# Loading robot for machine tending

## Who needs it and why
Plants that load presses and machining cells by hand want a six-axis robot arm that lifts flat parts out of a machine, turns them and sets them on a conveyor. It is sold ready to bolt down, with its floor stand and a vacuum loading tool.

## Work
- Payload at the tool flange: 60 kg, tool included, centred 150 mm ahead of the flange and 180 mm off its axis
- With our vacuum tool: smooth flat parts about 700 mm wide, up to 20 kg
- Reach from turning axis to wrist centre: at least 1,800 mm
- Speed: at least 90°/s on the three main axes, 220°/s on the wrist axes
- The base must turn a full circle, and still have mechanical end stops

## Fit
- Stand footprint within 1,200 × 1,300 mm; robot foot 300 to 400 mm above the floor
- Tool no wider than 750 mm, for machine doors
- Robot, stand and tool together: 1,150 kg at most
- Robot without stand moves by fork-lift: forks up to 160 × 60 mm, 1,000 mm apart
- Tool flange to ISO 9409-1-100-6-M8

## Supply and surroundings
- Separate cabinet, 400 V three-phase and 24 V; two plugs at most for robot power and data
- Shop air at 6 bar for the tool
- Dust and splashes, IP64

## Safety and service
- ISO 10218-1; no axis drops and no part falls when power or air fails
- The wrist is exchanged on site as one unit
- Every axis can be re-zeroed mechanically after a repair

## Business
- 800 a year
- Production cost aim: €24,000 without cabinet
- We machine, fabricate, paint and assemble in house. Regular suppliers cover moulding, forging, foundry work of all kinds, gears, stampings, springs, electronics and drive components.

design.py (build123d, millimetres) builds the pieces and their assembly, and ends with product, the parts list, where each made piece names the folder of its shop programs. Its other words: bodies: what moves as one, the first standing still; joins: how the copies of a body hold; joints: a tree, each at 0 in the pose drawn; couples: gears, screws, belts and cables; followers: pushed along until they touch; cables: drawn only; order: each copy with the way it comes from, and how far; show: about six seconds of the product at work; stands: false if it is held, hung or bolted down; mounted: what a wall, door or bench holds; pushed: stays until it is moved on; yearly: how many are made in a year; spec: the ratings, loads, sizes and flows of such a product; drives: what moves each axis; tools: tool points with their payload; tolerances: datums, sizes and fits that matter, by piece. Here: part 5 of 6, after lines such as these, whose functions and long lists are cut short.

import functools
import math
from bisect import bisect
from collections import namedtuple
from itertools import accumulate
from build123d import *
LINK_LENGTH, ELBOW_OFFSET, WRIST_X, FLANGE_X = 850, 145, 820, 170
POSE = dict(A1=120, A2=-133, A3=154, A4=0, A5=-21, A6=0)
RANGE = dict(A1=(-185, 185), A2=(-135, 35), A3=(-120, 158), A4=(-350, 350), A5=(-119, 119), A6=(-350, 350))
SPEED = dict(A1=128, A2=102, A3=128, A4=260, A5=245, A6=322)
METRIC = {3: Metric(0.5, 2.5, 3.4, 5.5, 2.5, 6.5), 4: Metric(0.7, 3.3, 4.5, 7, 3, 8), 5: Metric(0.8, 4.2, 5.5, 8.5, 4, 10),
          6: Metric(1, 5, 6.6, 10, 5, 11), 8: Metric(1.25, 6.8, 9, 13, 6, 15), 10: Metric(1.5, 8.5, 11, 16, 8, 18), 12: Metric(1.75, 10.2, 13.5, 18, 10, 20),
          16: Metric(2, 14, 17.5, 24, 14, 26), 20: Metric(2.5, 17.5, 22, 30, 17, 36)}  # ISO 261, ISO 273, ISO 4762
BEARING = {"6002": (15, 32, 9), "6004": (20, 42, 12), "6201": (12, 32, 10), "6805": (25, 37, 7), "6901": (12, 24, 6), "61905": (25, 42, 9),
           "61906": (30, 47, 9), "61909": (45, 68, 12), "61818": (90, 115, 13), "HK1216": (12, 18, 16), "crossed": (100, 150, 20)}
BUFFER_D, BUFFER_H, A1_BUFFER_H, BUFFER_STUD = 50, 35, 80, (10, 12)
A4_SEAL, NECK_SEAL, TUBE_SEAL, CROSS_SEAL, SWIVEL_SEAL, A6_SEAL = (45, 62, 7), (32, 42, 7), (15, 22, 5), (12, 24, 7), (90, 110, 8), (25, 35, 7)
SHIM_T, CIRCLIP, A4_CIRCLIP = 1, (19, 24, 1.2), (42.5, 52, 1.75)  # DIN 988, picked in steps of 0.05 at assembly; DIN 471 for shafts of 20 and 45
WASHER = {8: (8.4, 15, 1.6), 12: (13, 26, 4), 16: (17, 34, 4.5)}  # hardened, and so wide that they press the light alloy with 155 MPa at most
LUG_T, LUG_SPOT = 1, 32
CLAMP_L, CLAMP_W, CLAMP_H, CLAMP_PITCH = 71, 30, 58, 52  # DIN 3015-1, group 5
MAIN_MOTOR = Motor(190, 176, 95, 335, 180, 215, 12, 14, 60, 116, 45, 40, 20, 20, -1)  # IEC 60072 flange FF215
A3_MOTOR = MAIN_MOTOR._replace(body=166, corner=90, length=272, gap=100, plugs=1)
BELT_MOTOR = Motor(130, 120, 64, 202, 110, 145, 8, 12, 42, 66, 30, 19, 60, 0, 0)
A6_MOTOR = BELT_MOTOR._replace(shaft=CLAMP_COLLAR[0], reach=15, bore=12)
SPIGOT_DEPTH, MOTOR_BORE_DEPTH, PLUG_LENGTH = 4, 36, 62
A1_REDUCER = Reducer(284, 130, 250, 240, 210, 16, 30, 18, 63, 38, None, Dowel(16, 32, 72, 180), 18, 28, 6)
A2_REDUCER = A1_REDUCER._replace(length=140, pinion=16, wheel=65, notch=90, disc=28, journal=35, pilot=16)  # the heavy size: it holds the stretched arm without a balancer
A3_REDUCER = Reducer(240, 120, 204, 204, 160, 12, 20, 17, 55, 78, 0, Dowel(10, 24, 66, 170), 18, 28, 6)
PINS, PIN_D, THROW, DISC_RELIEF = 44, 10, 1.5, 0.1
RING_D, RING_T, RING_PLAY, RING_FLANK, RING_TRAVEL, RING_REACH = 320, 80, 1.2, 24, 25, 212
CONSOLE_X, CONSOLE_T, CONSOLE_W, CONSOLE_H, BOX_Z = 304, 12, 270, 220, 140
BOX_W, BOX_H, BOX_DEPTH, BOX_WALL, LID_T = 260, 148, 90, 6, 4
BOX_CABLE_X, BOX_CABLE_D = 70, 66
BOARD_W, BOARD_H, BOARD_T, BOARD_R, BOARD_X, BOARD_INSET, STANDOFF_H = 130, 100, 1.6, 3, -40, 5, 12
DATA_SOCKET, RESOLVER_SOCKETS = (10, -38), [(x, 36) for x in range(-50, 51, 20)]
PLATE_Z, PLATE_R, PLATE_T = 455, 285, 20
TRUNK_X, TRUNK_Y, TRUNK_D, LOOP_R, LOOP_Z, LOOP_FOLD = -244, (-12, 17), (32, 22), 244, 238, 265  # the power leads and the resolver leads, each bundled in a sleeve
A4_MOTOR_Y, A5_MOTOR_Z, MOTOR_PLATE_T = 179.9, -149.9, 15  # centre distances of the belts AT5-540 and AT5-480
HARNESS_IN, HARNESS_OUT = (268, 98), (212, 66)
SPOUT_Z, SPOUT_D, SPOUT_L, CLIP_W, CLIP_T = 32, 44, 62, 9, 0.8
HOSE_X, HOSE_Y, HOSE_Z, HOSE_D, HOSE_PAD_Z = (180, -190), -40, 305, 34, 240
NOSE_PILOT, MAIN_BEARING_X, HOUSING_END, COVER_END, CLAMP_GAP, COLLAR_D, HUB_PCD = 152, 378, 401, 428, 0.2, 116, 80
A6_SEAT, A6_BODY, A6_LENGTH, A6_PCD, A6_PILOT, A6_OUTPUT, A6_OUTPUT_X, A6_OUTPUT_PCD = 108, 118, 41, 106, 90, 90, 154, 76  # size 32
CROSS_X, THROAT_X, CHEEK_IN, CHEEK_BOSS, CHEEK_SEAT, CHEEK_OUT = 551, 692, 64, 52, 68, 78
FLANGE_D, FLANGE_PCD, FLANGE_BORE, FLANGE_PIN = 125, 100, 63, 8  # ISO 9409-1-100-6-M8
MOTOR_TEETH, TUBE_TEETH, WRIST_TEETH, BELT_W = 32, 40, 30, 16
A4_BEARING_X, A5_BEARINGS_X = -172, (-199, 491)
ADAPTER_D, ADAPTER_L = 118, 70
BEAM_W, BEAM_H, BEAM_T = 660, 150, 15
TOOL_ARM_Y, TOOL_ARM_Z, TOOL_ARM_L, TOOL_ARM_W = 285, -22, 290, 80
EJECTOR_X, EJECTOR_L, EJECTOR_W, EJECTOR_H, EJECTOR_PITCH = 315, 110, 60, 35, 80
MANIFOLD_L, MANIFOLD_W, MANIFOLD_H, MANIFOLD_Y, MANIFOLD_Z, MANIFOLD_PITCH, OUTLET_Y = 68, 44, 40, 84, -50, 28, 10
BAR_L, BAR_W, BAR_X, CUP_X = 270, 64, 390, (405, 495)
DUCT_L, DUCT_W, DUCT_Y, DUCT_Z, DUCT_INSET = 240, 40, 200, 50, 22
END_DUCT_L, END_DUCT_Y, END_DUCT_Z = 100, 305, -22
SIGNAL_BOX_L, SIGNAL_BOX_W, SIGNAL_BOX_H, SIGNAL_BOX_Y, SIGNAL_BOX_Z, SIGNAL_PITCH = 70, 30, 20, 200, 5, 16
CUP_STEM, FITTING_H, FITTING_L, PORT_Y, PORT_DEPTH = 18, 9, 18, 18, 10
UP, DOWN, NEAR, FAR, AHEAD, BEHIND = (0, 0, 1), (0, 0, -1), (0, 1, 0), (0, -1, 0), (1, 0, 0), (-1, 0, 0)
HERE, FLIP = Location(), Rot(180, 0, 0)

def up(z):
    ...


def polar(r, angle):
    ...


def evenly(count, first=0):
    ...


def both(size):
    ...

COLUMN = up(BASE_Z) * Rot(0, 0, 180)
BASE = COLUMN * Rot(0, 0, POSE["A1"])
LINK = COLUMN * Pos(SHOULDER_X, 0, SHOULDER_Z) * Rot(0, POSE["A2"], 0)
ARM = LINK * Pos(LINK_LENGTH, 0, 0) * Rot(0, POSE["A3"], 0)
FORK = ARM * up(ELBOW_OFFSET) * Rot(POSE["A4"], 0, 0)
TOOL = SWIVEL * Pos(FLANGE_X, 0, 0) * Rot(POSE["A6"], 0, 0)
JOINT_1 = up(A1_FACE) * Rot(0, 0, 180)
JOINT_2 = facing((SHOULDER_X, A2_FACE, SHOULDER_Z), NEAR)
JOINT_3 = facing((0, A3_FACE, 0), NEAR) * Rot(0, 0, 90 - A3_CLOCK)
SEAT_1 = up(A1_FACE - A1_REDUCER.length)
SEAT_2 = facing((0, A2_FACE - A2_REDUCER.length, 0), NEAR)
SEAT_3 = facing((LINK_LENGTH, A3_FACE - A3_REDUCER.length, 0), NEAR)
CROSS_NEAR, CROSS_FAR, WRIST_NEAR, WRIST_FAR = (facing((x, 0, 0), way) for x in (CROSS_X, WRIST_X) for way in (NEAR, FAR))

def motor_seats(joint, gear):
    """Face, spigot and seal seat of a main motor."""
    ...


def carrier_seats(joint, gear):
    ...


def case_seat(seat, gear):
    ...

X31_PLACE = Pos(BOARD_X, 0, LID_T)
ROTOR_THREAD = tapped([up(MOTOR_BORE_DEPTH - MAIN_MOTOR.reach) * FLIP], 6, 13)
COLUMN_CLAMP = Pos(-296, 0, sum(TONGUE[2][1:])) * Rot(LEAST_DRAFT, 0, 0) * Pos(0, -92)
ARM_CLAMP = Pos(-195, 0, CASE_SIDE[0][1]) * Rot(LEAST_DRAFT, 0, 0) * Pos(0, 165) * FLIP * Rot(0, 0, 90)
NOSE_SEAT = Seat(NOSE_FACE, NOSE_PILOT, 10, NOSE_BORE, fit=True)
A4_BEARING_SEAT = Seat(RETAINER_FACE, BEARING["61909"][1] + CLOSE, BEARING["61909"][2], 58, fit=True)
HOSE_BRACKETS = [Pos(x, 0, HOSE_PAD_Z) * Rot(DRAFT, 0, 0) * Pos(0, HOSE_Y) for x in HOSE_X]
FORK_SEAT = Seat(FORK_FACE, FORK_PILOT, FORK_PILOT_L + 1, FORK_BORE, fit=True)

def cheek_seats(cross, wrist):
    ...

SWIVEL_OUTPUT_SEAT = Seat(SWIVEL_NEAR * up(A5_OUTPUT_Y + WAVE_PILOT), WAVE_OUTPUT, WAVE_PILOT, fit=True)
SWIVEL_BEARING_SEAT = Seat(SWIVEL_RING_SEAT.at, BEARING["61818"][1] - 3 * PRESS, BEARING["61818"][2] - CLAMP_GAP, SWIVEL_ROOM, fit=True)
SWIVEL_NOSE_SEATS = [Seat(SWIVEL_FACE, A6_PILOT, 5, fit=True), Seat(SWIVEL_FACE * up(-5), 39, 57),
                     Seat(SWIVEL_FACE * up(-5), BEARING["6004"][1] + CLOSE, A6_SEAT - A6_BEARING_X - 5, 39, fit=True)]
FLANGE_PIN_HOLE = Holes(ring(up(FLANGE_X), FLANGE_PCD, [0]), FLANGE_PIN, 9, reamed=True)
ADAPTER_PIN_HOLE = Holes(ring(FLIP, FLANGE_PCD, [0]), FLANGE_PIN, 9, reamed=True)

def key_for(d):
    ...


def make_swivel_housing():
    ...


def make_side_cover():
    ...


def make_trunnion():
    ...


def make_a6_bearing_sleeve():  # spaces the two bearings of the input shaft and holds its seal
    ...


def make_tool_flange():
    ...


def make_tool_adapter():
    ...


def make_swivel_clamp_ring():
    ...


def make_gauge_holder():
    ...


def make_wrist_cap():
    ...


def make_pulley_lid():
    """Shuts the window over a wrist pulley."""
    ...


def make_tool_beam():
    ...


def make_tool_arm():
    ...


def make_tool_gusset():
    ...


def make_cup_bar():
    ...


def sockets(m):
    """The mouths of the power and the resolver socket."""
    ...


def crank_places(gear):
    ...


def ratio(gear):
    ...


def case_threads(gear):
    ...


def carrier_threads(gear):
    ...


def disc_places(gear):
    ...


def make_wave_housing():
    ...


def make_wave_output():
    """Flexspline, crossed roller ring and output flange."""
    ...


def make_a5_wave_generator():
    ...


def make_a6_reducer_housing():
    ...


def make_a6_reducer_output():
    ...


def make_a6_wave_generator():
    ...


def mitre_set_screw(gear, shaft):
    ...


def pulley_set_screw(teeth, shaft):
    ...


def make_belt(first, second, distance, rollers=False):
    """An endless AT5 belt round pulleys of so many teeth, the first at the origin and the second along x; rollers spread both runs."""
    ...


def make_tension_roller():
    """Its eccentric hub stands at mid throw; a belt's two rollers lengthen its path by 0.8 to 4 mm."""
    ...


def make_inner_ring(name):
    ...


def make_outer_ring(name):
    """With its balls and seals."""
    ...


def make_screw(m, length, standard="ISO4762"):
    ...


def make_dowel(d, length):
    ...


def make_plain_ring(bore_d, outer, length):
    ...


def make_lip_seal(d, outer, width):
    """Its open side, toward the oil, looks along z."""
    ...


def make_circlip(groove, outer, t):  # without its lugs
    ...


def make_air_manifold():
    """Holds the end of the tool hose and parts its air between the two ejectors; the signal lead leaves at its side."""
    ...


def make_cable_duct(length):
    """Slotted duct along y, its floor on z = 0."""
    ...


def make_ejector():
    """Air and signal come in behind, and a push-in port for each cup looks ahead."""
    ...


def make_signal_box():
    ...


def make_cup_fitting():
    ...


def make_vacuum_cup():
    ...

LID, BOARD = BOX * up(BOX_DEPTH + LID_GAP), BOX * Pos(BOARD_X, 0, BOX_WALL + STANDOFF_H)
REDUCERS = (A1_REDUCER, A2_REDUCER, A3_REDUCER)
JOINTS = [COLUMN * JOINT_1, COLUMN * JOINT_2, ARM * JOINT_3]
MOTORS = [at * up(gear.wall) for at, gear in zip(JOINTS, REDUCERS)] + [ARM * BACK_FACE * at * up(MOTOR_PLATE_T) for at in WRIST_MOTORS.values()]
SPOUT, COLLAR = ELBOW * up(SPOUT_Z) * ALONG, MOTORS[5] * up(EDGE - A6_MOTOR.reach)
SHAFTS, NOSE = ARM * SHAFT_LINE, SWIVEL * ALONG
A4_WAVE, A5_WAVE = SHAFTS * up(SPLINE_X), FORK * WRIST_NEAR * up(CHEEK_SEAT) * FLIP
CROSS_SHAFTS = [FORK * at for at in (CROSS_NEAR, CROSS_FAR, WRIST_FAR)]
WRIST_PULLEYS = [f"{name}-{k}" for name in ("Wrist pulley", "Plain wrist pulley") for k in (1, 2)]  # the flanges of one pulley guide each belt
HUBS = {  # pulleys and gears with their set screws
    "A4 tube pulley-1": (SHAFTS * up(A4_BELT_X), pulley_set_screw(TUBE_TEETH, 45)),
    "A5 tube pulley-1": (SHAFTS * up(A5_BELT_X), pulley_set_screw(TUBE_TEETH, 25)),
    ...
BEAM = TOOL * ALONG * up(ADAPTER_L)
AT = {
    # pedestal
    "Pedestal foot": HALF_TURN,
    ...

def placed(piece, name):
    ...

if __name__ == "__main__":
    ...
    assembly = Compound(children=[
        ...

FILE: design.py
        *placed(make_belt(WRIST_TEETH, WRIST_TEETH, WRIST_X - CROSS_X, True), "Wrist belt"),  # Wrist belt
        *placed(make_tension_roller(), "Tension roller"),  # Tension roller
        *placed(make_screw(6, 25), "Roller screw"),  # Roller screw
        *placed(make_wave_housing(), "A5 reducer housing"),  # A5 reducer housing

        *placed(make_wave_output(), "A5 reducer output"),  # A5 reducer output
        *placed(make_a5_wave_generator(), "A5 wave generator"),  # A5 wave generator
        *placed(make_inner_ring("6002"), "A5 input bearing inner ring"),  # A5 input bearing inner ring
        *placed(make_outer_ring("6002"), "A5 input bearing outer ring"),  # A5 input bearing outer ring
        *placed(make_trunnion(), "Trunnion"),  # Trunnion
        *placed(make_screw(5, 16), "Reducer flange screw"),  # Reducer flange screw
        *placed(make_swivel_housing(), "Swivel housing"),  # Swivel housing
        *placed(make_screw(8, 20), "Swivel screw"),  # Swivel screw
        *placed(make_plain_ring(*WASHER[8]), "Swivel washer"),  # Swivel washer
        *placed(make_lip_seal(*SWIVEL_SEAL), "Swivel seal"),  # Swivel seal
        *placed(make_gauge_holder(), "Gauge holder"),  # Gauge holder
        *placed(make_screw(5, 30), "Holder screw"),  # Holder screw
        *placed(make_inner_ring("61818"), "Swivel bearing inner ring"),  # Swivel bearing inner ring
        *placed(make_outer_ring("61818"), "Swivel bearing outer ring"),  # Swivel bearing outer ring
        *placed(make_swivel_clamp_ring(), "Swivel clamp ring"),  # Swivel clamp ring
        *placed(make_screw(4, 12, "ISO7380"), "Clamp ring screw"),  # Clamp ring screw
        *placed(make_inner_ring("6004"), "A6 input bearing inner ring"),  # A6 input bearing inner ring
        *placed(make_outer_ring("6004"), "A6 input bearing outer ring"),  # A6 input bearing outer ring
        *placed(make_inner_ring("61905"), "A6 front bearing inner ring"),  # A6 front bearing inner ring
        *placed(make_outer_ring("61905"), "A6 front bearing outer ring"),  # A6 front bearing outer ring
        *placed(make_circlip(*CIRCLIP), "A6 circlip"),  # A6 circlip
        *placed(make_a6_bearing_sleeve(), "A6 bearing sleeve"),  # A6 bearing sleeve
        *placed(make_lip_seal(*A6_SEAL), "A6 input seal"),  # A6 input seal
        *placed(make_a6_reducer_housing(), "A6 reducer housing"),  # A6 reducer housing
        *placed(make_a6_reducer_output(), "A6 reducer output"),  # A6 reducer output
        *placed(make_a6_wave_generator(), "A6 wave generator"),  # A6 wave generator
        *placed(make_screw(5, 45), "A6 reducer screw"),  # A6 reducer screw
        *placed(make_side_cover(), "Side cover"),  # Side cover
        *placed(make_screw(5, 30), "Side cover screw"),  # Side cover screw
        *placed(make_pulley_lid(), "Pulley lid"),  # Pulley lid
        *placed(make_screw(4, 8, "ISO7380"), "Pulley lid screw"),  # Pulley lid screw
        *placed(make_wrist_cap(), "Wrist cap"),  # Wrist cap
        *placed(make_screw(5, 40, "ISO7380"), "Cap screw"),  # Cap screw
        *placed(make_tool_flange(), "Tool flange"),  # Tool flange
        *placed(make_screw(6, 20), "Flange screw"),  # Flange screw
        *placed(make_dowel(FLANGE_PIN, 16), "Flange pin"),  # Flange pin
        *placed(make_tool_adapter(), "Tool adapter"),  # Tool adapter
        *placed(make_tool_beam(), "Tool beam"),  # Tool beam
        *placed(make_screw(8, 100), "Tool screw"),  # Tool screw
        *placed(make_tool_arm(), "Tool arm"),  # Tool arm
        *placed(make_tool_gusset(), "Tool gusset"),  # Tool gusset
        *placed(make_cable_duct(DUCT_L), "Cable duct"),  # Cable duct
        *placed(make_cable_duct(END_DUCT_L), "End duct"),  # End duct
        *placed(make_screw(6, 12, "ISO7380"), "Duct screw"),  # Duct screw
        *placed(make_air_manifold(), "Air manifold"),  # Air manifold
        *placed(make_screw(6, 25), "Manifold screw"),  # Manifold screw
        *placed(make_signal_box(), "Signal box"),  # Signal box
        *placed(make_screw(5, 30), "Signal box screw"),  # Signal box screw
        *placed(make_ejector(), "Vacuum ejector"),  # Vacuum ejector
        *placed(make_cup_bar(), "Cup bar"),  # Cup bar
        *placed(make_screw(8, 65), "Bar screw"),  # Bar screw
        *placed(make_vacuum_cup(), "Vacuum cup"),  # Vacuum cup
        *placed(make_cup_fitting(), "Cup fitting"),  # Cup fitting
    ])

# ================================================================ the product: pieces
ORANGE, BLACK, GREY = "#e2661c paint", "#1b1c20 paint", "#8d9099 paint"
S235, A356, A6061, CASE_STEEL = "mild steel S235", "aluminium A356", "aluminium 6061-T6", "case-hardening steel 16MnCr5"
# The A356 castings leave the foundry in the T6 temper.
# Motors and reducers have the ratings of their frame sizes and are built to this robot's outlines and screw circles; their own seals are left out
# A motor's torque is what it holds at low speed, its power what it gives at 3000 rpm; for a start or stop it gives 2.5 times that torque, a main motor 60 N m at its stage's limit.
# A1 to A3 and the mitre gears in fork and swivel run in gear oil ISO VG 150; the strain wave gears are packed with their own grease.
# A1 stands upright with its fast stage on top: it is filled right up (1.9 l), until its reservoir, which takes the 80 ml that the oil grows when hot, is a quarter full.
# The other oil rooms are two thirds full.
WAVE_RATIO = 80
A4_UNIT = "strain wave reducer, high-torque cup component set 40, 80 to 1, 268 N m, bore 34"
A4_BEARING = "crossed roller bearing 100 x 150 x 20, split outer ring, 50.9 kN, sealed"
A5_UNIT = "strain wave reducer, flat high-torque unit 40, 80 to 1, 268 N m, with crossed roller bearing, input shaft on two ball bearings"
A6_UNIT = "strain wave reducer, high-torque unit 32, 80 to 1, 153 N m, with crossed roller bearing"
RATINGS = {MAIN_MOTOR: (5.4, 32, 32, 29000), A3_MOTOR: (3.2, 15, 20, 21000), BELT_MOTOR: (1.2, 4, 6, 9500), A6_MOTOR: (1.0, 3, 6, 9200)}  # kW, N m, brake N m, grams
MAIN_WINDING = 100  # back-EMF of a main motor between lines, V per 1000 rpm; it keeps its torque up to the top speeds of A1 and A2
MOTOR_PARTS = {"housing": ("aluminium", BLACK, 0.24), "cap": ("aluminium", BLACK, 0.04), "stator": ("electrical steel", "copper", 0.36), "rotor": ("steel", "steel", 0.24),
               "brake": ("steel", "blackened steel", 0.09), "resolver": ("steel", "zinc steel", 0.01), "bearing": ("bearing steel", "ground steel", 0.01)}
REDUCER_PARTS = {"case": ("blackened steel", 0.27), "carrier": ("grey steel", 0.42), "crank": ("ground steel", 0.03), "disc": ("bright steel", 0.09), "bearing": ("ground steel", 0.02)}


def made(folder, material, finish):
    return {"folder": folder, "material": material, "finish": finish}


def bought(name, material, finish, grams, threaded=()):
    return {"bought": name, "material": material, "finish": finish, "grams": grams, **({"threads": threaded} if threaded else {})}


def thread(male, d, z0, z1, pitch=None):
    return {"male": male, "d": d, "pitch": pitch or METRIC[d].pitch, "from": [0, 0, z0], "to": [0, 0, z1]}


def threads(h):
    return [{**thread(False, h.thread, 0, 0), "from": at.position, "to": (at * up(-h.thread_depth)).position} for at in h.places]


def screw(m, length, standard="ISO4762", finish="blackened steel"):
    return {"bought": f"{standard} M{m}x{length}", "finish": finish}


def motor(name, m, kilowatts, torque, brake, grams):
    unit = f"AC servomotor 400 V {kilowatts} kW, {torque} N m, flange {m.flange}, with 24 V spring brake {brake} N m and resolver, PTC thermal protector in the winding"
    unit += f", back-EMF {MAIN_WINDING} V per 1000 rpm" * (m == MAIN_MOTOR)
    mouths = [{**thread(True, 23, 0, 0, 1), "from": at.position, "to": (at * up(8)).position} for at in sockets(m)]
    threaded = {"housing": mouths[:1], "cap": mouths[1:], "rotor": threads(ROTOR_THREAD)} if m.plugs else {"housing": mouths}
    return {f"{name} {part}": bought(unit, material, finish, round(share * grams), threaded.get(part)) for part, (material, finish, share) in MOTOR_PARTS.items()}


def reducer(axis, gear, size, torque, grams):
    unit = f"cycloidal reducer, size {size}, {ratio(gear):.0f} to 1, {torque} N m, with angular contact main bearings" + ", pin slot and zeroing notch" * (gear.notch is not None)
    tapped_parts = {"case": threads(case_threads(gear)), "carrier": threads(carrier_threads(gear))}
    return {f"{axis} reducer {part}": bought(unit, "alloy steel", finish, round(share * grams), tapped_parts.get(part)) for part, (finish, share) in REDUCER_PARTS.items()}


def pulley(teeth, shaft, grams, flanged=True):
    name = f"timing pulley AT5, {teeth} teeth, {BELT_W} mm belt, bore {shaft}, keyway {key_for(shaft).width} JS9" + ", without flanges" * (not flanged)
    return bought(name, "aluminium 6061", "aluminium", grams, threads(pulley_set_screw(teeth, shaft)))


def belt(length):
    return {**bought(f"timing belt AT5, {BELT_W} wide, endless, {length} long, steel cords", "rubber", "black rubber", BELT_W * length // 300), "flexible": True}


def shaft_seal(size, grams):
    return bought("rotary shaft seal {} x {} x {}, type A, fkm".format(*size), "rubber", "black rubber", grams)


def shim(d, outer, grams):
    return bought(f"shim ring {d} x {outer} x {SHIM_T}, steel, picked to fit", "steel", "steel", grams)


def buffer(height, grams):
    return bought(f"stop buffer {BUFFER_D} x {height} with stud M{BUFFER_STUD[0]}, polyurethane 92 Shore A", "polyurethane", "black plastic", grams, [thread(True, BUFFER_STUD[0], 0, -BUFFER_STUD[1])])


def hard_washer(m, grams):
    return bought("hardened washer {} x {} x {}, 38 HRC".format(*WASHER[m]), "steel", "blackened steel", grams)


def mitre(gear, shaft, grams):
    return bought(f"hardened mitre gear, module {gear.module}, {gear.teeth} teeth, bore {shaft}, keyway {key_for(shaft).width} JS9", CASE_STEEL, "ground steel", grams, threads(mitre_set_screw(gear, shaft)))


def thin_bearing(name, grams):
    return bought("thin section bearing {} x {} x {}, radial, sealed".format(*BEARING[name]), "bearing steel", "ground steel", grams)


# ================================================================ copies by name
def every(*names):
    return [f"{name}-{k + 1}" for name in names for k in range(len(AT[name]))]


def share(k, among, *names):
    """The k-th of equal shares of each name's copies, counted from 0."""
    return [copy for name in names for copy in every(name)[k * len(AT[name]) // among:(k + 1) * len(AT[name]) // among]]


def motor_copies(k, *parts):
    name, index, among = (("Main", 0, 2), ("Main", 1, 2), ("A3", 0, 1), ("Wrist", 0, 2), ("Wrist", 1, 2), ("A6", 0, 1))[k]
    return share(index, among, *[f"{name} motor {part}" for part in parts or MOTOR_PARTS])


def rotor(k):
    return motor_copies(k, "rotor")[0]


def motor_screws(k):
    return every("Main motor screw", "Wrist motor screw", "A6 motor screw")[4 * k:4 * k + 4]


def fixed_motor(k):
    return [copy for copy in motor_copies(k) if copy != rotor(k)] + motor_screws(k) + share(k, 6, "Power plug", "Resolver plug")


def reducer_copies(k, *parts):
    return every(*[f"A{k + 1} reducer {part}" for part in parts or REDUCER_PARTS])


def rings(name, k=1):
    return [f"{name} inner ring-{k}", f"{name} outer ring-{k}"]


def keys(*numbers):
    return [every("Tube key", "Shaft key")[n - 1] for n in numbers]


def set_screw(hub):
    return every("Set screw")[list(HUBS).index(hub)]


CROSS = [("A5 cross shaft-1", "A5 cross gear-1", "Bearing cartridge-1"), ("A6 cross shaft-1", "A6 mitre gear-2", "Bearing cartridge-2"),
         ("A6 cross shaft-2", "A6 mitre gear-3", "Trunnion-1")]  # shaft, its gear and its housing


def cross_shaft(k):
    return [*CROSS[k][:2], WRIST_PULLEYS[k], f"Gear shim-{k + 1}", *keys(7 + 2 * k, 8 + 2 * k), *share(k, 3, "Cross bearing inner ring")]


EARTH_JOINT = ("Earth lug", "Toothed washer", "Earth screw")
BODIES = {
    "base": ["Base-1"],
    "column": [*every("Rotating column", "Slot plate", "Slot plate screw", "Slot grommet", "Lead grommet", "Harness cover", "Harness cover screw", "Carrier dowel", "Carrier washer",
                      "Pocket plate", "Pocket web", "Fork pocket", "Pocket bolt", "Carrier screw", "Carrier O-ring", "Stop pin", "Stop pin screw", "Hold-down screw", "Oil reservoir"),
               *fixed_motor(0), *fixed_motor(1), *reducer_copies(0, "carrier"), *reducer_copies(1, "carrier"), "Gauge cartridge-1", "Long gauge cartridge-1",
               "Motor shaft seal-1", "Motor shaft seal-2", "Filler plug-1", "Oil plug-4", *share(0, 2, "Conduit clamp", "Clamp screw", "Stop buffer", "Gauge screw")],
    "link arm": [*every("Link arm", "Lower hub cover", "Upper hub cover", "Hub cover screw", "Hub grommet", "A3 case O-ring", "Case washer", "Case pin"), "Case O-ring-2",
                 *share(1, 2, *EARTH_JOINT, "Stop buffer"), *reducer_copies(1, "case", "bearing"), *reducer_copies(2, "case", "bearing"), *share(1, 3, "Case screw"),
                 *share(2, 3, "Case screw"), "Oil plug-2", "Oil plug-3"],
    "arm": [*every("Arm", "Motor plate", "Motor plate pin", "Motor plate screw", "Nut bar", "Belt access cap", "Hose gland", "Hose elbow", "Hose bracket", "Hose bracket screw", "Hose grommet",
                   "A3 carrier screw", "A3 carrier washer", "A3 carrier dowel", "A3 carrier O-ring", "A4 belt", "A5 belt", "A4 tube bearing outer ring", "Bearing retainer", "Retainer screw",
                   "Wrist housing", "Wrist housing screw", "A4 reducer housing", "Spline screw", "A4 main bearing outer ring", "A4 bearing cover", "Bearing cover screw",
                   "Keeper screw", "A5 access cap", "Hose clip", "A4 input cover", "Grease plug", "A4 input seal", "A4 input bearing outer ring"),
            *[copy for k in range(2, 6) for copy in fixed_motor(k)], *reducer_copies(2, "carrier"), "Motor shaft seal-3", "Filler plug-2", "Gauge cartridge-2",
            *share(1, 2, "Conduit clamp", "Clamp screw", "Long gauge cartridge", "Gauge screw")],
    "fork": [*every("Wrist fork", "Wrist neck", "Neck screw", "Neck washer", "Neck O-ring", "Neck seal", "A4 reducer output", "A4 hub", "A4 hub screw", "A4 main bearing inner ring",
                    "Throat cap", "Throat gasket", "Throat spacer", "Throat screw", "Wrist buffer", "A5 front bearing outer ring", "Bearing cartridge", "Cartridge screw", "Cartridge O-ring",
                    "Cross bearing outer ring", "Cross shaft seal", "Wrist belt", "Tension roller", "Roller screw", "A5 reducer housing", "Trunnion", "Reducer flange screw",
                    "Swivel bearing inner ring", "Side cover", "Side cover screw", "Pulley lid", "Pulley lid screw", "Wrist cap", "Cap screw"),
             *share(0, 2, "A5 input bearing outer ring"), *share(1, 3, "Filler plug"), "Gauge cartridge-3", "Zero notch-2"],
    "swivel": [*every("Swivel housing", "Swivel screw", "Swivel seal", "A5 reducer output", "Swivel bearing outer ring", "A6 input bearing outer ring", "A6 bearing sleeve", "A6 input seal",
                      "A6 reducer housing", "A6 reducer screw", "Gauge holder", "Holder screw", "Swivel washer", "Swivel clamp ring", "Clamp ring screw", "A6 front bearing outer ring"),
               *share(1, 2, "A5 input bearing outer ring"), *share(2, 3, "Filler plug"), "Gauge cartridge-4", "Zero notch-3"],
    "flange": [*every("Tool flange", "A6 reducer output", "Flange screw", "Flange pin", "Tool adapter", "Tool beam", "Tool screw", "Tool arm", "Tool gusset", "Cable duct", "End duct", "Duct screw",
                      "Air manifold", "Manifold screw", "Signal box", "Signal box screw", "Vacuum ejector", "Cup bar", "Bar screw", "Vacuum cup", "Cup fitting"), "Zero notch-4"],
    "trailing stop": ["Trailing stop-1"],
    **{f"A{k + 1} rotor": [rotor(k), f"A{k + 1} pinion-1", f"Pinion key-{k + 1}", every("Pinion screw", "A3 pinion screw")[k]] for k in range(3)},
    **{f"A{k + 1} {part} {n + 1}": [copy] for k in range(3) for part in ("crank", "disc") for n, copy in enumerate(reducer_copies(k, part))},
    "A4 rotor": [rotor(3), "Motor pulley-1"],
    "A4 tube": [*every("A4 drive tube", "A4 tube pulley", "A4 wave generator", "A4 tube bearing inner ring", "A4 tube shim", "A5 rear bearing outer ring",
                       "A4 stub shaft", "A4 input bearing inner ring", "A4 circlip", "A5 stub bearing outer ring"), *keys(1, 2)],
    "A5 rotor": [rotor(4), "Motor pulley-2"],
    "A5 tube": [*every("A5 drive tube", "A5 tube pulley", "A5 tube gear", "A5 rear bearing inner ring", "A5 front bearing inner ring", "Needle bearing",
                       "A5 stub shaft", "A5 stub bearing inner ring", "Tube gear shim", "A6 shaft seal", "A6 shaft bearing outer ring"), *keys(3, 4)],
    "A5 cross shaft": cross_shaft(0),
    "A5 input": ["A5 wave generator-1", WRIST_PULLEYS[3], *every("A5 input bearing inner ring"), *keys(13)],
    "A6 shaft": [*every("A6 drive shaft", "A6 stub shaft", "Clamp collar", "Collar screw"), rotor(5), "A6 mitre gear-1", "Gear shim-4", "A6 shaft bearing inner ring-1", *keys(5, 6)],
    "A6 cross shaft": cross_shaft(1),
    "A6 centre shaft": cross_shaft(2),
    "A6 input": ["A6 wave generator-1", "A6 mitre gear-4", "Gear shim-5", "A6 input bearing inner ring-1", "A6 front bearing inner ring-1", "A6 circlip-1", *keys(14)],
}
BODIES = {body: copies + [set_screw(copy) for copy in copies if copy in HUBS] for body, copies in BODIES.items()}

# ================================================================ joins; all welds are MAG or, in aluminium, MIG fillets
WELDS = [*[(web, other) for web in every("Pedestal web") for other in every("Pedestal foot", "Pedestal top")], ("Pedestal pad-1", "Pedestal top-1"),
         *[(gusset, other) for gusset, web, foot in zip(every("Pedestal gusset"), (3, 3, 1, 1), (1, 2, 2, 1))
           for other in (f"Pedestal web-{web}", f"Pedestal foot-{foot}", "Pedestal top-1")],
         *[(f"Pedestal cross plate-{k}", other) for k in (1, 2) for other in (f"Pedestal web-{k}", f"Pedestal web-{k + 1}", "Pedestal top-1")],
         *[(web, other) for k in range(2) for web in share(k, 2, "Pocket web") for other in share(k, 2, "Pocket plate", "Fork pocket")],
         *[(copy, "Tool beam-1") for copy in every("Tool arm", "Tool gusset")], *zip(every("Tool gusset"), every("Tool arm"))]
# Dowels are m6 in H7 and drawn at their nominal size
PRESSED = [*[(pin, "Pedestal pad-1") for pin in every("Foot pin")], *[(pin, "Arm-1") for pin in every("Motor plate pin")], ("Flange pin-1", "Tool flange-1"),
           *[(pin, "Link arm-1") for pin in every("Case pin")], *[(pin, "Rotating column-1") for pin in every("Carrier dowel")], ("A3 carrier dowel-1", "Arm-1"),
           *zip(every("Motor shaft seal"), ("Rotating column-1", "Rotating column-1", "Arm-1")), *zip(every("Cross shaft seal"), every("Bearing cartridge", "Trunnion")),
           ("Neck seal-1", "Wrist neck-1"), ("Swivel seal-1", "Swivel housing-1"), ("A6 input seal-1", "A6 bearing sleeve-1"), ("A4 input seal-1", "A4 input cover-1"),
           *[(copy, "Arm-1") for copy in every("Belt access cap", "A5 access cap", "Hose gland", "Hose elbow")], ("Lead grommet-1", "Rotating column-1"),
           ("A4 tube bearing inner ring-1", "A4 drive tube-1"), ("Trunk grommet-1", "Console-1"), ("Slot grommet-1", "Slot plate-1"),
           *[(copy, "A4 stub shaft-1") for copy in every("A4 input bearing inner ring")], ("A5 rear bearing inner ring-1", "A5 drive tube-1"),
           *[(copy, "A5 stub shaft-1") for copy in every("A5 front bearing inner ring", "Needle bearing", "A6 shaft seal")],
           *[(copy, shaft) for k, (shaft, _, _) in enumerate(CROSS) for copy in share(k, 3, "Cross bearing inner ring")], ("A6 shaft bearing inner ring-1", "A6 stub shaft-1"),
           ("Swivel bearing outer ring-1", "Swivel housing-1"), *[(copy, "A6 wave generator-1") for copy in every("A6 input bearing inner ring", "A6 front bearing inner ring")]]
# Retaining compound: these outer rings slide home with no load on their balls and stay fast when warm, and the zero notches and the wrist's keyed hubs have no play.
BONDED = [*[(copy, housing) for k, (_, _, housing) in enumerate(CROSS) for copy in share(k, 3, "Cross bearing outer ring")],
          ("A5 front bearing outer ring-1", "Wrist neck-1"), *[(copy, "Swivel housing-1") for copy in every("A6 input bearing outer ring", "A6 bearing sleeve", "A6 front bearing outer ring")],
          ("A4 tube bearing outer ring-1", "Arm-1"), ("A5 rear bearing outer ring-1", "A4 drive tube-1"), ("A5 stub bearing outer ring-1", "A4 stub shaft-1"),
          *[(copy, "A4 input cover-1") for copy in every("A4 input bearing outer ring")], *[(copy, "A5 stub shaft-1") for copy in every("A6 shaft bearing outer ring", "A5 tube gear")],
          *[(hub, shaft) for k, (shaft, gear, _) in enumerate(CROSS) for hub in (gear, WRIST_PULLEYS[k])],
          *zip(every("Zero notch"), every("Console", "Wrist neck", "Swivel housing", "Tool flange")), ("A4 wave generator-1", "A4 stub shaft-1"),
          (WRIST_PULLEYS[3], "A5 wave generator-1"), ("A6 mitre gear-1", "A6 stub shaft-1"), ("A6 mitre gear-4", "A6 wave generator-1")]
# Gripped by its motor and borne by its stub shaft, the A6 shaft whirls only above 10000 rpm; it runs at 4300 at most.
CLAMPED = [("Clamp collar-1", rotor(5)), (rotor(5), "A6 drive shaft-1"), ("Hose clip-1", "Hose elbow-1")]
SNAPPED = [("A4 circlip-1", "A4 stub shaft-1"), ("A6 circlip-1", "A6 wave generator-1")]


# ================================================================ joints and drives
def z_of(at, sign=1):
    return Plane(at).z_dir * sign


def hinge(name, on, at, moves=None, **more):
    return {"name": name, "type": "hinge", "on": on, "moves": moves or name, "at": at.position, "axis": z_of(at), **more}


CHAIN = ("base", "column", "link arm", "arm", "fork", "swivel", "flange")
AXES = (JOINTS[0] * FLIP, JOINTS[1], JOINTS[2], SHAFTS * up(MAIN_BEARING_X), FORK * WRIST_NEAR, NOSE * up(A6_OUTPUT_X))
HINGES = [hinge(name, on, at, moves, range=[end - POSE[name] for end in RANGE[name]]) for name, on, moves, at in zip(POSE, CHAIN, CHAIN[1:], AXES)]
COUPLES = []
for axis, joint, gear, link, sense in zip(POSE, JOINTS, REDUCERS, ("column", "column", "arm"), (1, 1, -1)):
    cranks = [joint * at for at in crank_places(gear)]
    HINGES += [hinge(f"{axis} rotor", link, joint), *[hinge(f"{axis} crank {n + 1}", link, at) for n, at in enumerate(cranks)],
               *[hinge(f"{axis} disc {n + 1}", f"{axis} crank 1", cranks[0] * Pos(at.position)) for n, at in enumerate(disc_places(gear))]]
    COUPLES += [{"follows": f"{axis} disc {n}", "drive": axis, "ratio": -sense * PINS, "between": [f"{axis} reducer disc-{n}", f"{axis} reducer case-1"], "unit": True} for n in (1, 2)]
    COUPLES += [{"follows": f"{axis} crank {n}", "drive": f"{axis} disc 1", "ratio": -1, "between": [f"{axis} reducer crank-{n}", f"{axis} reducer disc-1"], "unit": True} for n in (1, 2, 3)]
    COUPLES += [{"follows": f"{axis} rotor", "drive": f"{axis} crank 1", "ratio": -gear.wheel / gear.pinion, "between": [f"{axis} pinion-1", f"{axis} reducer crank-1"]}]
# The inner shafts' angles count from the fork; the controller adds A4 to the A5 motor, and A4 and A5 to the A6 motor
HINGES += [hinge("trailing stop", "base", AT["Trailing stop"][0] * FLIP, range=both(RING_TRAVEL)),
           hinge("A4 tube", "arm", SHAFTS), hinge("A4 rotor", "arm", MOTORS[3] * FLIP),
           hinge("A5 input", "fork", A5_WAVE * FLIP), hinge("A5 cross shaft", "fork", CROSS_SHAFTS[0]), hinge("A5 tube", "fork", SHAFTS * up(A5_BEARINGS_X[1])), hinge("A5 rotor", "arm", MOTORS[4] * FLIP),
           hinge("A6 input", "swivel", NOSE), hinge("A6 centre shaft", "swivel", CROSS_SHAFTS[2] * FLIP), hinge("A6 cross shaft", "fork", CROSS_SHAFTS[1] * FLIP),
           hinge("A6 shaft", "fork", SHAFTS * up(A5_BEARINGS_X[1]))]
COUPLES += [
    {"follows": "A4 tube", "drive": "A4", "ratio": -WAVE_RATIO, "between": ["A4 wave generator-1", "A4 reducer output-1"], "unit": True},
    {"follows": "A4 rotor", "drive": "A4 tube", "between": ["Motor pulley-1", "A4 tube pulley-1"], "belt": "A4 belt-1"},
    {"follows": "A5 input", "drive": "A5", "ratio": -WAVE_RATIO, "between": ["A5 wave generator-1", "A5 reducer output-1"], "unit": True},
    {"follows": "A5 cross shaft", "drive": "A5 input", "between": ["Wrist pulley-1", "Plain wrist pulley-2"], "belt": "Wrist belt-1"},
    {"follows": "A5 tube", "drive": "A5 cross shaft", "ratio": 1, "between": ["A5 tube gear-1", "A5 cross gear-1"]},
    {"follows": "A5 rotor", "drive": "A5 tube", "between": ["Motor pulley-2", "A5 tube pulley-1"], "belt": "A5 belt-1"},
    {"follows": "A6 input", "drive": "A6", "ratio": -WAVE_RATIO, "between": ["A6 wave generator-1", "A6 reducer output-1"], "unit": True},
    {"follows": "A6 centre shaft", "drive": "A6 input", "ratio": 1, "between": ["A6 mitre gear-3", "A6 mitre gear-4"]},
    {"follows": "A6 cross shaft", "drive": "A6 centre shaft", "between": ["Wrist pulley-2", "Plain wrist pulley-1"], "belt": "Wrist belt-2"},
    {"follows": "A6 shaft", "drive": "A6 cross shaft", "ratio": -1, "between": ["A6 mitre gear-1", "A6 mitre gear-2"]},
]
TORQUES = dict(A1=(2950, 5000), A2=(4570, 7000), A3=(1560, 3000), A4=(265, 450), A5=(260, 450), A6=(150, 230))  # rated and peak, N m
DRIVES = [{"joint": name, "by": [*motor_copies(k, "stator"), rotor(k)], "rated": TORQUES[name][0], "peak": TORQUES[name][1], "speed": SPEED[name], "brake": True,
           **({"with": "A4"} if k > 3 else {})} for k, name in enumerate(POSE)]


# ================================================================ order of assembly
def place_of(copy):
    name, _, k = copy.rpartition("-")
    return AT[name][int(k) - 1]


def put(copies, travel=60, sign=1, along=None):
    """One step; the copies come in along the z of the first of them, or of another place."""
    copies = [copies] if isinstance(copies, str) else copies
    return {"put": copies, "from": z_of(along or place_of(copies[0]), sign), "travel": travel}


def each(copies, travel=60, sign=1):
    return [put(copy, travel, sign) for copy in copies]


def fit_hub(hub, travel=60, sign=-1):
    return [put(hub, travel, sign), put(set_screw(hub), 20)]


def aside(name, steps, along, travel, sign=1):
    return [{"group": name, "steps": steps}, put(f"@{name}", travel, sign, along)]


def main_motor_steps(k):
    at = JOINTS[k]
    steps = [put(f"A{k + 1} pinion-1"), put(f"Pinion key-{k + 1}", 20), put(motor_copies(k), 80), put(every("Pinion screw", "A3 pinion screw")[k], 140)]
    return [put(f"Motor shaft seal-{k + 1}", 500, -1), *aside(f"A{k + 1} motor", steps, at, 600), put(motor_screws(k), 500)]


def cross_shaft_steps(k):
    """The first bearing is pressed on to the bare shaft and slides into the housing with it; the second is pressed on while the shaft's gear end stands on the anvil."""
    shaft, gear, housing = CROSS[k]
    spindle = aside(f"cross spindle {k + 1}", [put(shaft), put(rings("Cross bearing", 2 * k + 1))], CROSS_SHAFTS[k], 80, -1)
    return [put(housing), put(f"Cross shaft seal-{k + 1}", 30, -1), *spindle, put(rings("Cross bearing", 2 * k + 2), 40),
            put(f"Gear shim-{k + 1}", 40, -1), *each(keys(7 + 2 * k, 8 + 2 * k), 20), *fit_hub(gear, 40), *fit_hub(WRIST_PULLEYS[k], 30, 1)]


def pocket_steps(k):
    at = AT["Pocket plate"][k]
    steps = [put(f"Pocket plate-{k + 1}"), put(share(k, 2, "Pocket web"), along=at), put(f"Fork pocket-{k + 1}", along=at)]
    return [*aside(f"fork pocket {k + 1}", steps, at, 80), put(share(k, 2, "Pocket bolt"), 360)]


# Pinion, roller, slot plate, hold-down, bracket, keeper, clamp ring and set screws go in with thread lock; motor flanges, motor plate, covers and junction box are bedded in sealant
# The carriers' faces, both faces of the A4 circular spline, the back of the tool flange, and the hardened washers with their screws' heads close metal on metal, wetted with anaerobic flange sealant.
# The main reducers' screws are class 12.9, drawn to 60 kN (M12) and 100 kN (M16): by friction each ring holds 1.9 times its axis' peak torque or more.
ORDER = [
    put(every("Pedestal foot")), put(every("Pedestal web"), along=HERE), put(every("Pedestal gusset", "Pedestal cross plate"), 300, along=HERE), put("Pedestal top-1"),
    put("Pedestal pad-1"), put("Pedestal bolt-1"), put(every("Floor anchor")), put(every("Foot pin"), 40, -1),
    *aside("base", [put(reducer_copies(0)), put("Case O-ring-1", 20, -1), put("Base-1", 100, -1), put(share(0, 3, "Case screw"), 400), put("Oil plug-1", 400)], HERE, 60),
    put(every("Foot bolt"), 80), *each(every("A1 buffer"), 20), put("Trailing stop-1", 120),
    put("Front drum half-1", 460), put("Rear drum half-1", 460), *each(every("Drum screw"), 100), put(every("Drum strap"), 120), *each(every("Strap screw"), 100),
    put("Console-1"), put("Zero notch-1", 20), put(every("Console screw")), put("Trunk grommet-1"),
    put("Junction box-1"), put(every("Box screw"), 110), put(every("Board standoff"), 110), put("Converter board-1", 100), put(every("Board screw"), 100),
    *each(share(0, 2, *EARTH_JOINT), 110), put("Lid gasket-1"), put(every("Lid spacer")),
    put("Junction box lid-1"), put(every("Lid screw")), put(every("Motor connector", "Data connector")), put(every("Connector screw")),
    put("Carrier O-ring-1", 20),
    *aside("column", [put("Rotating column-1"), *each(every("Stop pin", "Stop pin screw"), 110), *each(share(0, 2, "Stop buffer"), 20), put("Filler plug-1", 200), put("Lead grommet-1", 40),
                      put("Slot plate-1", sign=-1), put(every("Slot plate screw", "Hold-down screw")), put("Slot grommet-1", 30, -1), *each(every("Carrier dowel"), 160)], HERE, 120),
    put(share(0, 2, "Carrier washer"), 500), put(share(0, 2, "Carrier screw"), 500), put("Oil reservoir-1", 500), *main_motor_steps(0),
    *aside("link arm", [put("Link arm-1"), put(every("Case pin"), 30), put(["Case O-ring-2", "A3 case O-ring-1"], 20), put(reducer_copies(1)), put(reducer_copies(2)), put(every("Case washer"), 260),
                        put(share(1, 3, "Case screw") + share(2, 3, "Case screw"), 260), put(["Oil plug-2", "Oil plug-3"], 220), put(["Carrier O-ring-2", "A3 carrier O-ring-1"], 20),
                        *each(share(1, 2, "Stop buffer"), 20), *each(share(1, 2, *EARTH_JOINT), 220)], JOINTS[1], 300, -1),
    put(share(1, 2, "Carrier washer"), 260), put(share(1, 2, "Carrier screw"), 260), *main_motor_steps(1),
    *aside("arm", [put("Arm-1"), put("A3 carrier dowel-1", 160)], JOINTS[2], 260), put(every("A3 carrier washer"), 340), put(every("A3 carrier screw"), 340), *main_motor_steps(2),
    # Every inner ring is pressed on at the bench, with its shaft standing on its end.
    *aside("A4 unit", [put("A4 stub shaft-1"), put(rings("A4 input bearing", 2), 90, -1), put(rings("A5 stub bearing"), 30), put(keys(2), 20),
                       *aside("A4 cover", [put("A4 input cover-1"), put("A4 input seal-1", 40, -1), put(every("Grease plug"), 40)], SHAFTS, 100, -1),
                       put(rings("A4 input bearing"), 70, -1), put("A4 circlip-1", sign=-1),
                       put(every("A4 reducer housing", "A4 reducer output", "A4 wave generator")), put("Wrist housing-1"),
                       put(every("Spline screw")), put("A4 hub-1"), put(every("A4 hub screw")), put(rings("A4 main bearing")), put("A4 bearing cover-1"),
                       put(every("Bearing cover screw"))], SHAFTS, 200),
    put(every("Wrist housing screw"), 90),
    *aside("fork", [put("Wrist neck-1"), put("Zero notch-2", 30), put("Neck seal-1"), put("Neck O-ring-1"), put("Wrist fork-1", along=SHAFTS), put(share(1, 2, "Neck screw"), 110)], SHAFTS, 50),
    put(every("Neck washer"), 540), put(share(0, 2, "Neck screw"), 540),
    *aside("inner stubs", [put("A5 stub shaft-1"), put("Needle bearing-1", 30, -1), put("A6 shaft seal-1", 30), put(rings("A5 front bearing")), put("Tube gear shim-1", sign=-1),
                           put(keys(4), 30), *fit_hub("A5 tube gear-1"),
                           *aside("A6 stub", [put("A6 stub shaft-1"), put(rings("A6 shaft bearing")), put("Gear shim-4", sign=-1), put(keys(6), 30),
                                              *fit_hub("A6 mitre gear-1", 40)], SHAFTS, 400)], SHAFTS, 800),
    *aside("A4 tube", [put("A4 drive tube-1"), put("A4 tube shim-1", sign=-1), put(rings("A4 tube bearing"), sign=-1)], SHAFTS, 520, -1),
    put("Bearing retainer-1", 80), put(every("Retainer screw"), 80), put(keys(1), 20), *fit_hub("A4 tube pulley-1", 80),
    *aside("A5 tube", [put("A5 drive tube-1"), put(rings("A5 rear bearing"), sign=-1), put(keys(3), 20), *fit_hub("A5 tube pulley-1")], SHAFTS, 480, -1),
    # While the case is open, the two loose belts are hung over the flanges of the tubes' pulleys.
    put("A4 belt-1", sign=-1), put("A5 belt-1", sign=-1), put(every("Motor plate pin")),
    *aside("motor plate", [put("Motor plate-1"), put(every("Nut bar"), sign=-1), put(every("Keeper screw"))], MOTORS[5], 90), put(every("Motor plate screw"), 280),
    # Each motor's plain pulley goes through its opening into the slack loop; the motor is drawn out to 150 N a strand, measured through its access hole, and clamped.
    *[step for k in (3, 4) for step in (*aside(f"A{k + 1} motor", [put(motor_copies(k)), *fit_hub(f"Motor pulley-{k - 2}", 70)], MOTORS[k], 90), put(motor_screws(k), 280))],
    *aside("A6 motor", [put("A6 drive shaft-1"), put(keys(5), 20), put("Clamp collar-1"), put(motor_copies(5)), put("Collar screw-1", 80)], MOTORS[5], 460),
    put(every("A6 motor screw"), 280),
    *[step for k in (0, 1) for step in (*aside(f"cross shaft {k + 1}", [*cross_shaft_steps(k), put(f"Cartridge O-ring-{k + 1}", sign=-1)], CROSS_SHAFTS[k], 90),
                                        put(share(k, 2, "Cartridge screw")))],
    put("Throat gasket-1", 20), put(every("Throat spacer"), 20), {"put": ["Throat cap-1"], "path": [z_of(SHAFTS, 20), z_of(FORK, 180)]},
    put(every("Throat screw"), 240), put(every("Wrist buffer"), 30),
    *aside("swivel", [put("Swivel housing-1"), put("Zero notch-3", 20), put("Swivel seal-1", 70, -1), put(rings("Swivel bearing")), put("Swivel clamp ring-1"),
                      put(every("Clamp ring screw"))], NOSE, 200),
    put(every("A5 reducer housing", "A5 reducer output", "A5 wave generator", "A5 input bearing inner ring", "A5 input bearing outer ring"), 60, -1),
    put(share(0, 2, "Reducer flange screw")), put(every("Swivel washer"), 150), put(every("Swivel screw"), 150),
    put(keys(13), 90), *fit_hub(WRIST_PULLEYS[3], 60, 1),
    *aside("trunnion", cross_shaft_steps(2), CROSS_SHAFTS[2], 90), put(share(1, 2, "Reducer flange screw")),
    *aside("A6 unit", [put(every("A6 reducer housing", "A6 reducer output", "A6 wave generator")), put(rings("A6 front bearing"), 100, -1),
                       *aside("A6 sleeve", each(every("A6 bearing sleeve", "A6 input seal")), NOSE, 100, -1),
                       put(rings("A6 input bearing"), 80, -1), put("A6 circlip-1", sign=-1), put("Gear shim-5", sign=-1), put(keys(14), 60), *fit_hub("A6 mitre gear-4", 40)], NOSE, 120),
    put(every("A6 reducer screw")), *aside("flange", each(["Tool flange-1", "Zero notch-4"], 20), NOSE, 60), put(every("Flange screw")),
    put("Gauge holder-1", along=AT["Holder screw"][0]), put(every("Holder screw")),
    # With its rollers out, each endless wrist belt is hung over its flanged pulley and then slid along the teeth of its plain one.
    *each(every("Wrist belt"), 30),
    *[put(share(k, 2, name)) for k in range(2) for name in ("Tension roller", "Roller screw", "Side cover", "Side cover screw", "Pulley lid", "Pulley lid screw", "Wrist cap", "Cap screw")],
    *each(every("Power plug", "Resolver plug"), 15), *each(every("Belt access cap", "A5 access cap", "Hose gland", "Hose elbow", "Hose clip", "Lower hub cover", "Upper hub cover"), 30),
    put(every("Hub cover screw")), put(every("Hub grommet"), 20), *[put(share(k, 2, name), travel) for k in range(2) for name, travel in (("Conduit clamp", 25), ("Clamp screw", 80))],
    put("Harness cover-1", 150), put(every("Harness cover screw")),
    *each(every("Gauge cartridge", "Long gauge cartridge") + every("Filler plug")[1:] + every("Gauge screw"), 40), put("Oil plug-4"), *pocket_steps(0), *pocket_steps(1),
    put(every("Hose bracket")), put(every("Hose bracket screw")), put(every("Hose grommet"), 20), put("Flange pin-1"), put("Tool adapter-1"),
    *aside("tool", [put("Tool beam-1"), put(every("Tool arm"), along=BEAM), put(every("Tool gusset"), 100, along=TOOL)], BEAM, 40), put(every("Tool screw"), 120),
    put("Air manifold-1", sign=-1, along=TOOL), put(every("Manifold screw")), put("Signal box-1"), put(every("Signal box screw")),
    put(every("Cable duct", "End duct")), put(every("Duct screw")), put(every("Vacuum ejector"), 80, -1), put(every("Cup bar"), 60, -1), put(every("Bar screw"), 80),
    put(every("Vacuum cup"), 30, -1), put(every("Cup fitting"), 30),
]


# ================================================================ cables
FRAMES = {"base": BASE, "floor": HERE, "column": COLUMN, "link arm": LINK, "arm": ARM, "flange": TOOL}


def via(body, *points):
    """Points of a cable's way in a link's frame: x, y, z, and a heading where it is fixed."""
    frame = Plane(FRAMES[body])
    return [[body.replace("floor", "base"), frame.from_local_coords(p[:3]), frame.from_local_coords(p[3]) - frame.origin if p[3:] else None] for p in points]


def cable(d, *ways, finish="black rubber"):
    """Points without a heading take that of a smooth curve through their neighbours."""
    points = [point for way in ways for point in way]
    spots = [p for _, p, _ in points]

    def heading(k):
        before, after = spots[k] - spots[max(k - 1, 0)], spots[min(k + 1, len(spots) - 1)] - spots[k]
        return before + after if 0 in (before.length, after.length) else before * (after.length / before.length) + after * (before.length / after.length)

    return {"d": d, "finish": finish, "through": [[body, p, (heading(k) if way is None else way).normalized()] for k, (body, p, way) in enumerate(points)]}


def into(body, at):
    return [[body, at.position, z_of(at, -1)]]


def plug(name, k):
    return into("column" if k < 2 else "arm", AT[name][k] * up(PLUG_LENGTH))


def drum_loop(y):
    """From the console's grommet to the column's, in a loop that is folded back on itself and rolls round the pillar as A1 turns."""
    bend = LOOP_Z - BOX_Z - y
    swing, end = math.degrees(bend / LOOP_R), 180 - POSE["A1"] + math.degrees(y / TRUNK_X)
    fold = [(LOOP_FOLD + polar(swing, a)[0], LOOP_Z + polar(bend, a)[1]) for a in range(-90, 91, 45)]
    return (via("base", (-CONSOLE_X - 4, -BOX_CABLE_X, BOX_Z + y, AHEAD), (20 - CONSOLE_X, -BOX_CABLE_X, BOX_Z + y, AHEAD),
                (*polar(LOOP_R, 215), BOX_Z + y, (*polar(1, 305), 0)), *[(*polar(LOOP_R, a), z) for a, z in fold],
                *[(*polar(LOOP_R, a), LOOP_Z + bend, (*polar(1, a - 90), 0)) for a in (220, 175, 130, end + 24)])
            + via("column", (TRUNK_X, y, PLATE_Z - 5, UP)))


MOTOR_TRUNK_END, DATA_TRUNK_END = (via("column", (TRUNK_X, y, 478, UP)) for y in TRUNK_Y)

COLUMN_GRIP, ARM_GRIP = ((at * up(CLAMP_H / 2)).position for at in (COLUMN_CLAMP, ARM_CLAMP))
HOSE_LEADS = [(d, MOTOR_TRUNK_END) for d in (11, 9, 9, 9, 4)] + [(7, DATA_TRUNK_END)] * 4  # power of A3 to A6 and the link arm's earth; their four resolvers
HOSE_LAY = [(0, 0)] + [polar(10, a) for a in evenly(4) + evenly(4, 45)]
DATA_TRUNK_START = via("base", (-372, -24, BOX_Z + 32, FAR))
ARM_HOSE_END = via("arm", (*(ARM_GRIP + Vector(BEHIND) * 20), BEHIND))
WRIST_LEADS = [(name, k, d, y) for k, middle in ((3, A4_MOTOR_Y), (5, 0)) for name, d, y in (("Power plug", 9, middle - 17), ("Resolver plug", 7, middle + 17))]
EYES = [(at * up(HOSE_Z - HOSE_PAD_Z)).position for at in HOSE_BRACKETS]
PORT_X = ADAPTER_L - MANIFOLD_L + MANIFOLD_W / 2
AIR_PORT = TOOL * Pos(PORT_X, MANIFOLD_Y, MANIFOLD_Z)
PORT_Z, INLET_X, OUTLET_X = TOOL_ARM_Z - EJECTOR_H - BEAM_T + CUP_STEM + FITTING_H, EJECTOR_X - EJECTOR_L / 2 + PORT_DEPTH, EJECTOR_X + EJECTOR_L / 2 - PORT_DEPTH
SIGNAL_PORTS = [(ADAPTER_L - SIGNAL_BOX_H / 2, SIGNAL_BOX_Y + k * SIGNAL_PITCH, SIGNAL_BOX_Z - SIGNAL_BOX_W / 2) for k in (-1, 0, 1)]

# Supply, all from the cabinet, which holds the six servo stages, the brake outputs and the two-channel stop circuit that cuts them:
#   motor rails   3 x 400 V from one stage each, peak 36 A (A1, A2, on cores of 2.5 mm2), 20 A (A3), 8 A (A4 to A6): motor connector, motor trunk, power leads
#   brake rail    24 V, 5 A: the same connector and leads, two cores to each spring brake
#   logic rail    24 V, 0.3 A: data connector to the converter board, which makes 12 V and 3.3 V
#   feedback      six resolvers and winding sensors: resolver leads, data trunk, converter board, then RS-422 through the data connector
#   earth         motor connector to the earth screws in the junction box and the link arm, and a core in each power lead to its motor's frame
#   tool          6 bar air in the tool hose, through the manifold to both ejectors; four cups hold 1200 N at 0.6 bar of vacuum, and keep it without air or power
#   tool signals  24 V, 0.5 A from the cabinet's inputs and outputs: a lead in the tool hose, the signal box, and a lead to each ejector's valves and vacuum sensor
CABLES = [
    cable(TRUNK_D[0], into("base", LID * Pos(BOX_CABLE_X, 0, LID_T - 20)), drum_loop(TRUNK_Y[0]), MOTOR_TRUNK_END),
    *[cable(4, into("base", BOARD * Pos(*at, BOARD_T + 6) * FLIP), DATA_TRUNK_START) for at in RESOLVER_SOCKETS],
    cable(TRUNK_D[1], DATA_TRUNK_START, drum_loop(TRUNK_Y[1]), DATA_TRUNK_END),
    cable(4, into("base", LID * Pos(BOX_CABLE_X, -34, LID_T - 20)), into("base", AT["Earth lug"][0] * Pos(12, 0, LUG_T)), finish="green plastic"),
    cable(4, via("link arm", (40, -290, 0, NEAR)), into("link arm", AT["Earth lug"][1] * Pos(12, 0, LUG_T)), finish="green plastic"),
    cable(6, into("base", LID * X31_PLACE * up(-14)), into("base", BOARD * Pos(*DATA_SOCKET, BOARD_T + 7))),
    *[cable(d, trunk, via("column", (-240, 40, 548), (-285, 78, 542), (-316, 45, 514), (*(COLUMN_GRIP + Vector(x, 24, z)), FAR))) for (d, trunk), (x, z) in zip(HOSE_LEADS, HOSE_LAY)],
    cable(12, MOTOR_TRUNK_END, via("column", (-190, 20, 560), (-118, 72, 645), (-108, 82, 705, UP)), plug("Power plug", 0)),
    cable(7, DATA_TRUNK_END, via("column", (-180, 55, 560), (-100, 95, 650), (-100, 94, 765, UP)), plug("Resolver plug", 0)),
    cable(12, MOTOR_TRUNK_END, via("column", (-185, 50, 555), (-70, 150, 600), (70, 130, 680), (150, 185, 712, NEAR), (150, 215, 712, NEAR), (180, 272, 770), (235, 253, 890)), plug("Power plug", 1)),
    cable(7, DATA_TRUNK_END, via("column", (-175, 75, 560), (-70, 155, 615), (70, 135, 695), (150, 185, 724, NEAR), (150, 215, 724, NEAR), (180, 295, 785), (235, 318, 890)), plug("Resolver plug", 1)),
    cable(HOSE_D, via("column", (*(COLUMN_GRIP + Vector(NEAR) * 24), FAR), (*(COLUMN_GRIP + Vector(FAR) * 30), FAR), (-170, -330, 520), (90, -430, 525), (320, -530, 610), (350, -480, 790)),
          via("link arm", (0, -360, 0, NEAR), (115, -262, 0, AHEAD), (425, -280, 0), (735, -255, 0, AHEAD), (LINK_LENGTH, -350, 0, FAR)),
          via("arm", (HARNESS_IN[0] / 2, -480, HARNESS_IN[1] / 2), (HARNESS_IN[0], -330, HARNESS_IN[1], NEAR), (HARNESS_IN[0], -75, HARNESS_IN[1], NEAR),
              (HARNESS_OUT[0], 80, HARNESS_OUT[1], NEAR), (HARNESS_OUT[0], 110, HARNESS_OUT[1], NEAR))),
    cable(HOSE_D, into("arm", SPOUT * FLIP), into("arm", SPOUT * up(SPOUT_L) * FLIP), via("arm", (20, 165, 136), (-62, 185, 112), (-118, 178, 58), (*(ARM_GRIP + Vector(AHEAD) * 16), BEHIND)), ARM_HOSE_END),
    cable(11, ARM_HOSE_END, via("arm", (-262, 172, -10, DOWN), (-200, 195, -70)), plug("Power plug", 2)),
    cable(7, ARM_HOSE_END, via("arm", (-255, 190, -5), (-190, 250, -45)), plug("Resolver plug", 2)),
    cable(9, ARM_HOSE_END, plug("Power plug", 4)),
    cable(7, ARM_HOSE_END, plug("Resolver plug", 4)),
    *[cable(d, ARM_HOSE_END, via("arm", (-275, 105, 60), (-280, 90, 140, UP), (-272, 90 + (y - 90) / 8, 215), (-282, 90 + (y - 90) * 0.75, 238)), plug(name, k)) for name, k, d, y in WRIST_LEADS],
    cable(HOSE_D, via("floor", (-545, -985, 17), (-315, -760, 17), (-80, -800, 17), (100, -825, 17), (320, -790, 25), (500, -690, 70), (590, -520, 200),
                      (540, -330, 375), (465, -170, 580), (395, -60, 815), (365, 20, 1070), (390, 70, 1335)),
          via("arm", (-195, -100, -230), (-290, -105, -60), (-345, -105, 120), (-305, -85, 262), (*EYES[1], AHEAD), (0, HOSE_Y, 325), (*EYES[0], AHEAD),
              (360, -115, 215), (580, -140, 165), (770, -125, 230), (945, -20, 385)), via("flange", (14, 76, 110), (PORT_X, MANIFOLD_Y, MANIFOLD_Z + MANIFOLD_H / 2, DOWN), (PORT_X, MANIFOLD_Y, MANIFOLD_Z, DOWN))),
    *[cable(10, via("flange", (PORT_X, MANIFOLD_Y + side * OUTLET_Y, MANIFOLD_Z - MANIFOLD_H / 2, DOWN), (80, MANIFOLD_Y + side * 70, -125),
                    (170, side * (TOOL_ARM_Y - 25), -65), (INLET_X - 2 * PORT_DEPTH, side * TOOL_ARM_Y, PORT_Z, AHEAD), (INLET_X, side * TOOL_ARM_Y, PORT_Z, AHEAD))) for side in both(1)],
    *[cable(6, via("flange", (OUTLET_X, y, PORT_Z, AHEAD), (CUP_X[0] - FITTING_L + PORT_DEPTH, y, PORT_Z, AHEAD))) for y in both(TOOL_ARM_Y)],
    *[cable(6, via("flange", (OUTLET_X, y - PORT_Y, PORT_Z, AHEAD), (CUP_X[0], y - PORT_Y, PORT_Z, AHEAD), (CUP_X[1] - FITTING_L - 5, y, PORT_Z, AHEAD),
                   (CUP_X[1] - FITTING_L + PORT_DEPTH, y, PORT_Z, AHEAD))) for y in both(TOOL_ARM_Y)],
    cable(5, via("flange", (PORT_X, MANIFOLD_Y + MANIFOLD_W / 2 - 3, MANIFOLD_Z, NEAR), (45, 155, -56), (*SIGNAL_PORTS[0][:2], -24, UP), (*SIGNAL_PORTS[0], UP))),
    *[cable(5, via("flange", (*port, DOWN), (*port[:2], -70, DOWN), (100, (port[1] + side * TOOL_ARM_Y) / 2, -115), (180, side * (TOOL_ARM_Y - 15) + PORT_Y, -70),
                   (INLET_X - 2 * PORT_DEPTH, side * TOOL_ARM_Y + PORT_Y, PORT_Z, AHEAD), (INLET_X, side * TOOL_ARM_Y + PORT_Y, PORT_Z, AHEAD))) for side, port in zip(both(1), SIGNAL_PORTS[1:])],
]


# ================================================================ tolerances
def bored(position, *seats):
    return {"general": "ISO 2768-mK", "features": [{"at": (s.at * up(-s.depth / 2)).position, "d": s.d, "size": "H7", "position": position, "ra": 1.6} for s in seats]}


def drive_seats(joint, gear):
    """The two seats that centre a pinion among its wheels."""
    return carrier_seats(joint, gear)[0], motor_seats(joint, gear)[1]


def pinned(hole):
    return {"general": "ISO 2768-fH", "features": [{"at": (hole.places[0] * up(-hole.depth / 2)).position, "d": hole.d, "size": "H7", "position": 0.03}]}


# Calibration takes up where a reducer's case lies; seats that centre gears stray by less than their backlash allows.
CASE_POSITION, PINION_POSITION, MITRE_POSITION = 0.2, 0.08, 0.06
TOLERANCES = {
    "Base": bored(CASE_POSITION, case_seat(SEAT_1, A1_REDUCER)),
    "Rotating column": bored(PINION_POSITION, *drive_seats(JOINT_1, A1_REDUCER), *drive_seats(JOINT_2, A2_REDUCER)),
    "Link arm": bored(CASE_POSITION, case_seat(SEAT_2, A2_REDUCER), case_seat(SEAT_3, A3_REDUCER)),
    "Arm": bored(PINION_POSITION, *drive_seats(JOINT_3, A3_REDUCER), NOSE_SEAT, A4_BEARING_SEAT),
    "Wrist fork": bored(MITRE_POSITION, FORK_SEAT, *cheek_seats(CROSS_NEAR, WRIST_NEAR)[1::2], *cheek_seats(CROSS_FAR, WRIST_FAR)[1::2]),
    "Swivel housing": bored(MITRE_POSITION, SWIVEL_OUTPUT_SEAT, SWIVEL_BEARING_SEAT, *SWIVEL_NOSE_SEATS[::2]),
    "Tool flange": pinned(FLANGE_PIN_HOLE),
    "Tool adapter": pinned(ADAPTER_PIN_HOLE),
    "together": [["Arm", "Motor plate"]],
}

product = {
    "name": "Six-axis industrial loading robot arm, 60 kg",
    "yearly": 800,
    "pieces": {
        "Pedestal foot": made("pedestal_foot", S235, BLACK),
        "Pedestal web": made("pedestal_web", S235, BLACK),
        "Pedestal cross plate": made("pedestal_cross_plate", S235, BLACK),
        "Pedestal gusset": made("pedestal_gusset", S235, BLACK),
        "Pedestal top": made("pedestal_top", S235, BLACK),
        "Pedestal bolt": screw(16, 25, "ISO4017", "zinc steel"),
        "Pedestal pad": made("pedestal_pad", S235, BLACK),
        "Floor anchor": bought("bonded floor anchor M20 with washer and nut", "steel", "zinc steel", 260),
        "Foot pin": {"bought": "ISO2338 16x40"},
        "Base": made("base", "ductile iron", ORANGE),
        "Foot bolt": screw(20, 55),
        "Trailing stop": made("trailing_stop", "structural steel S355", "zinc steel"),
        "Front drum half": made("front_drum_half", "steel DC01", BLACK),
        "Rear drum half": made("rear_drum_half", "steel DC01", BLACK),
        "Drum screw": screw(8, 16, "ISO7380"),
        "Drum strap": made("drum_strap", S235, BLACK),
        "Strap screw": screw(6, 6, "ISO7380"),
        "Console": made("console", S235, BLACK),
        "Console screw": screw(8, 25),
        "Trunk grommet": bought("split cable entry grommet 66 for cables of 32 and 22, EPDM", "rubber", "black rubber", 55),
        "Junction box": made("junction_box", A356, "grey paint"),
        "Box screw": screw(6, 16),
        "Board standoff": bought("male-female hexagon standoff M3 x 12 + 6, 5.5 across flats, brass", "brass", "brass", 2.67, [thread(True, 3, -0.75, -6), thread(False, 3, STANDOFF_H, STANDOFF_H - 6)]),
        "Converter board": made("converter_board", "FR4", "green plastic"),
        "Board screw": screw(3, 6),
        "Earth lug": bought("earth ring terminal M6 for 4 mm2", "copper", "tin", 1.5),
        "Toothed washer": bought("toothed lock washer 6.4 x 11 x 0.7", "spring steel", "zinc steel", 0.35),
        "Earth screw": screw(6, 16, finish="zinc steel"),
        "Lid gasket": made("lid_gasket", "foam", "black rubber"),
        "Lid spacer": bought("spacer washer 6.4 x 12 x 1.4", "steel", "zinc steel", 0.9),
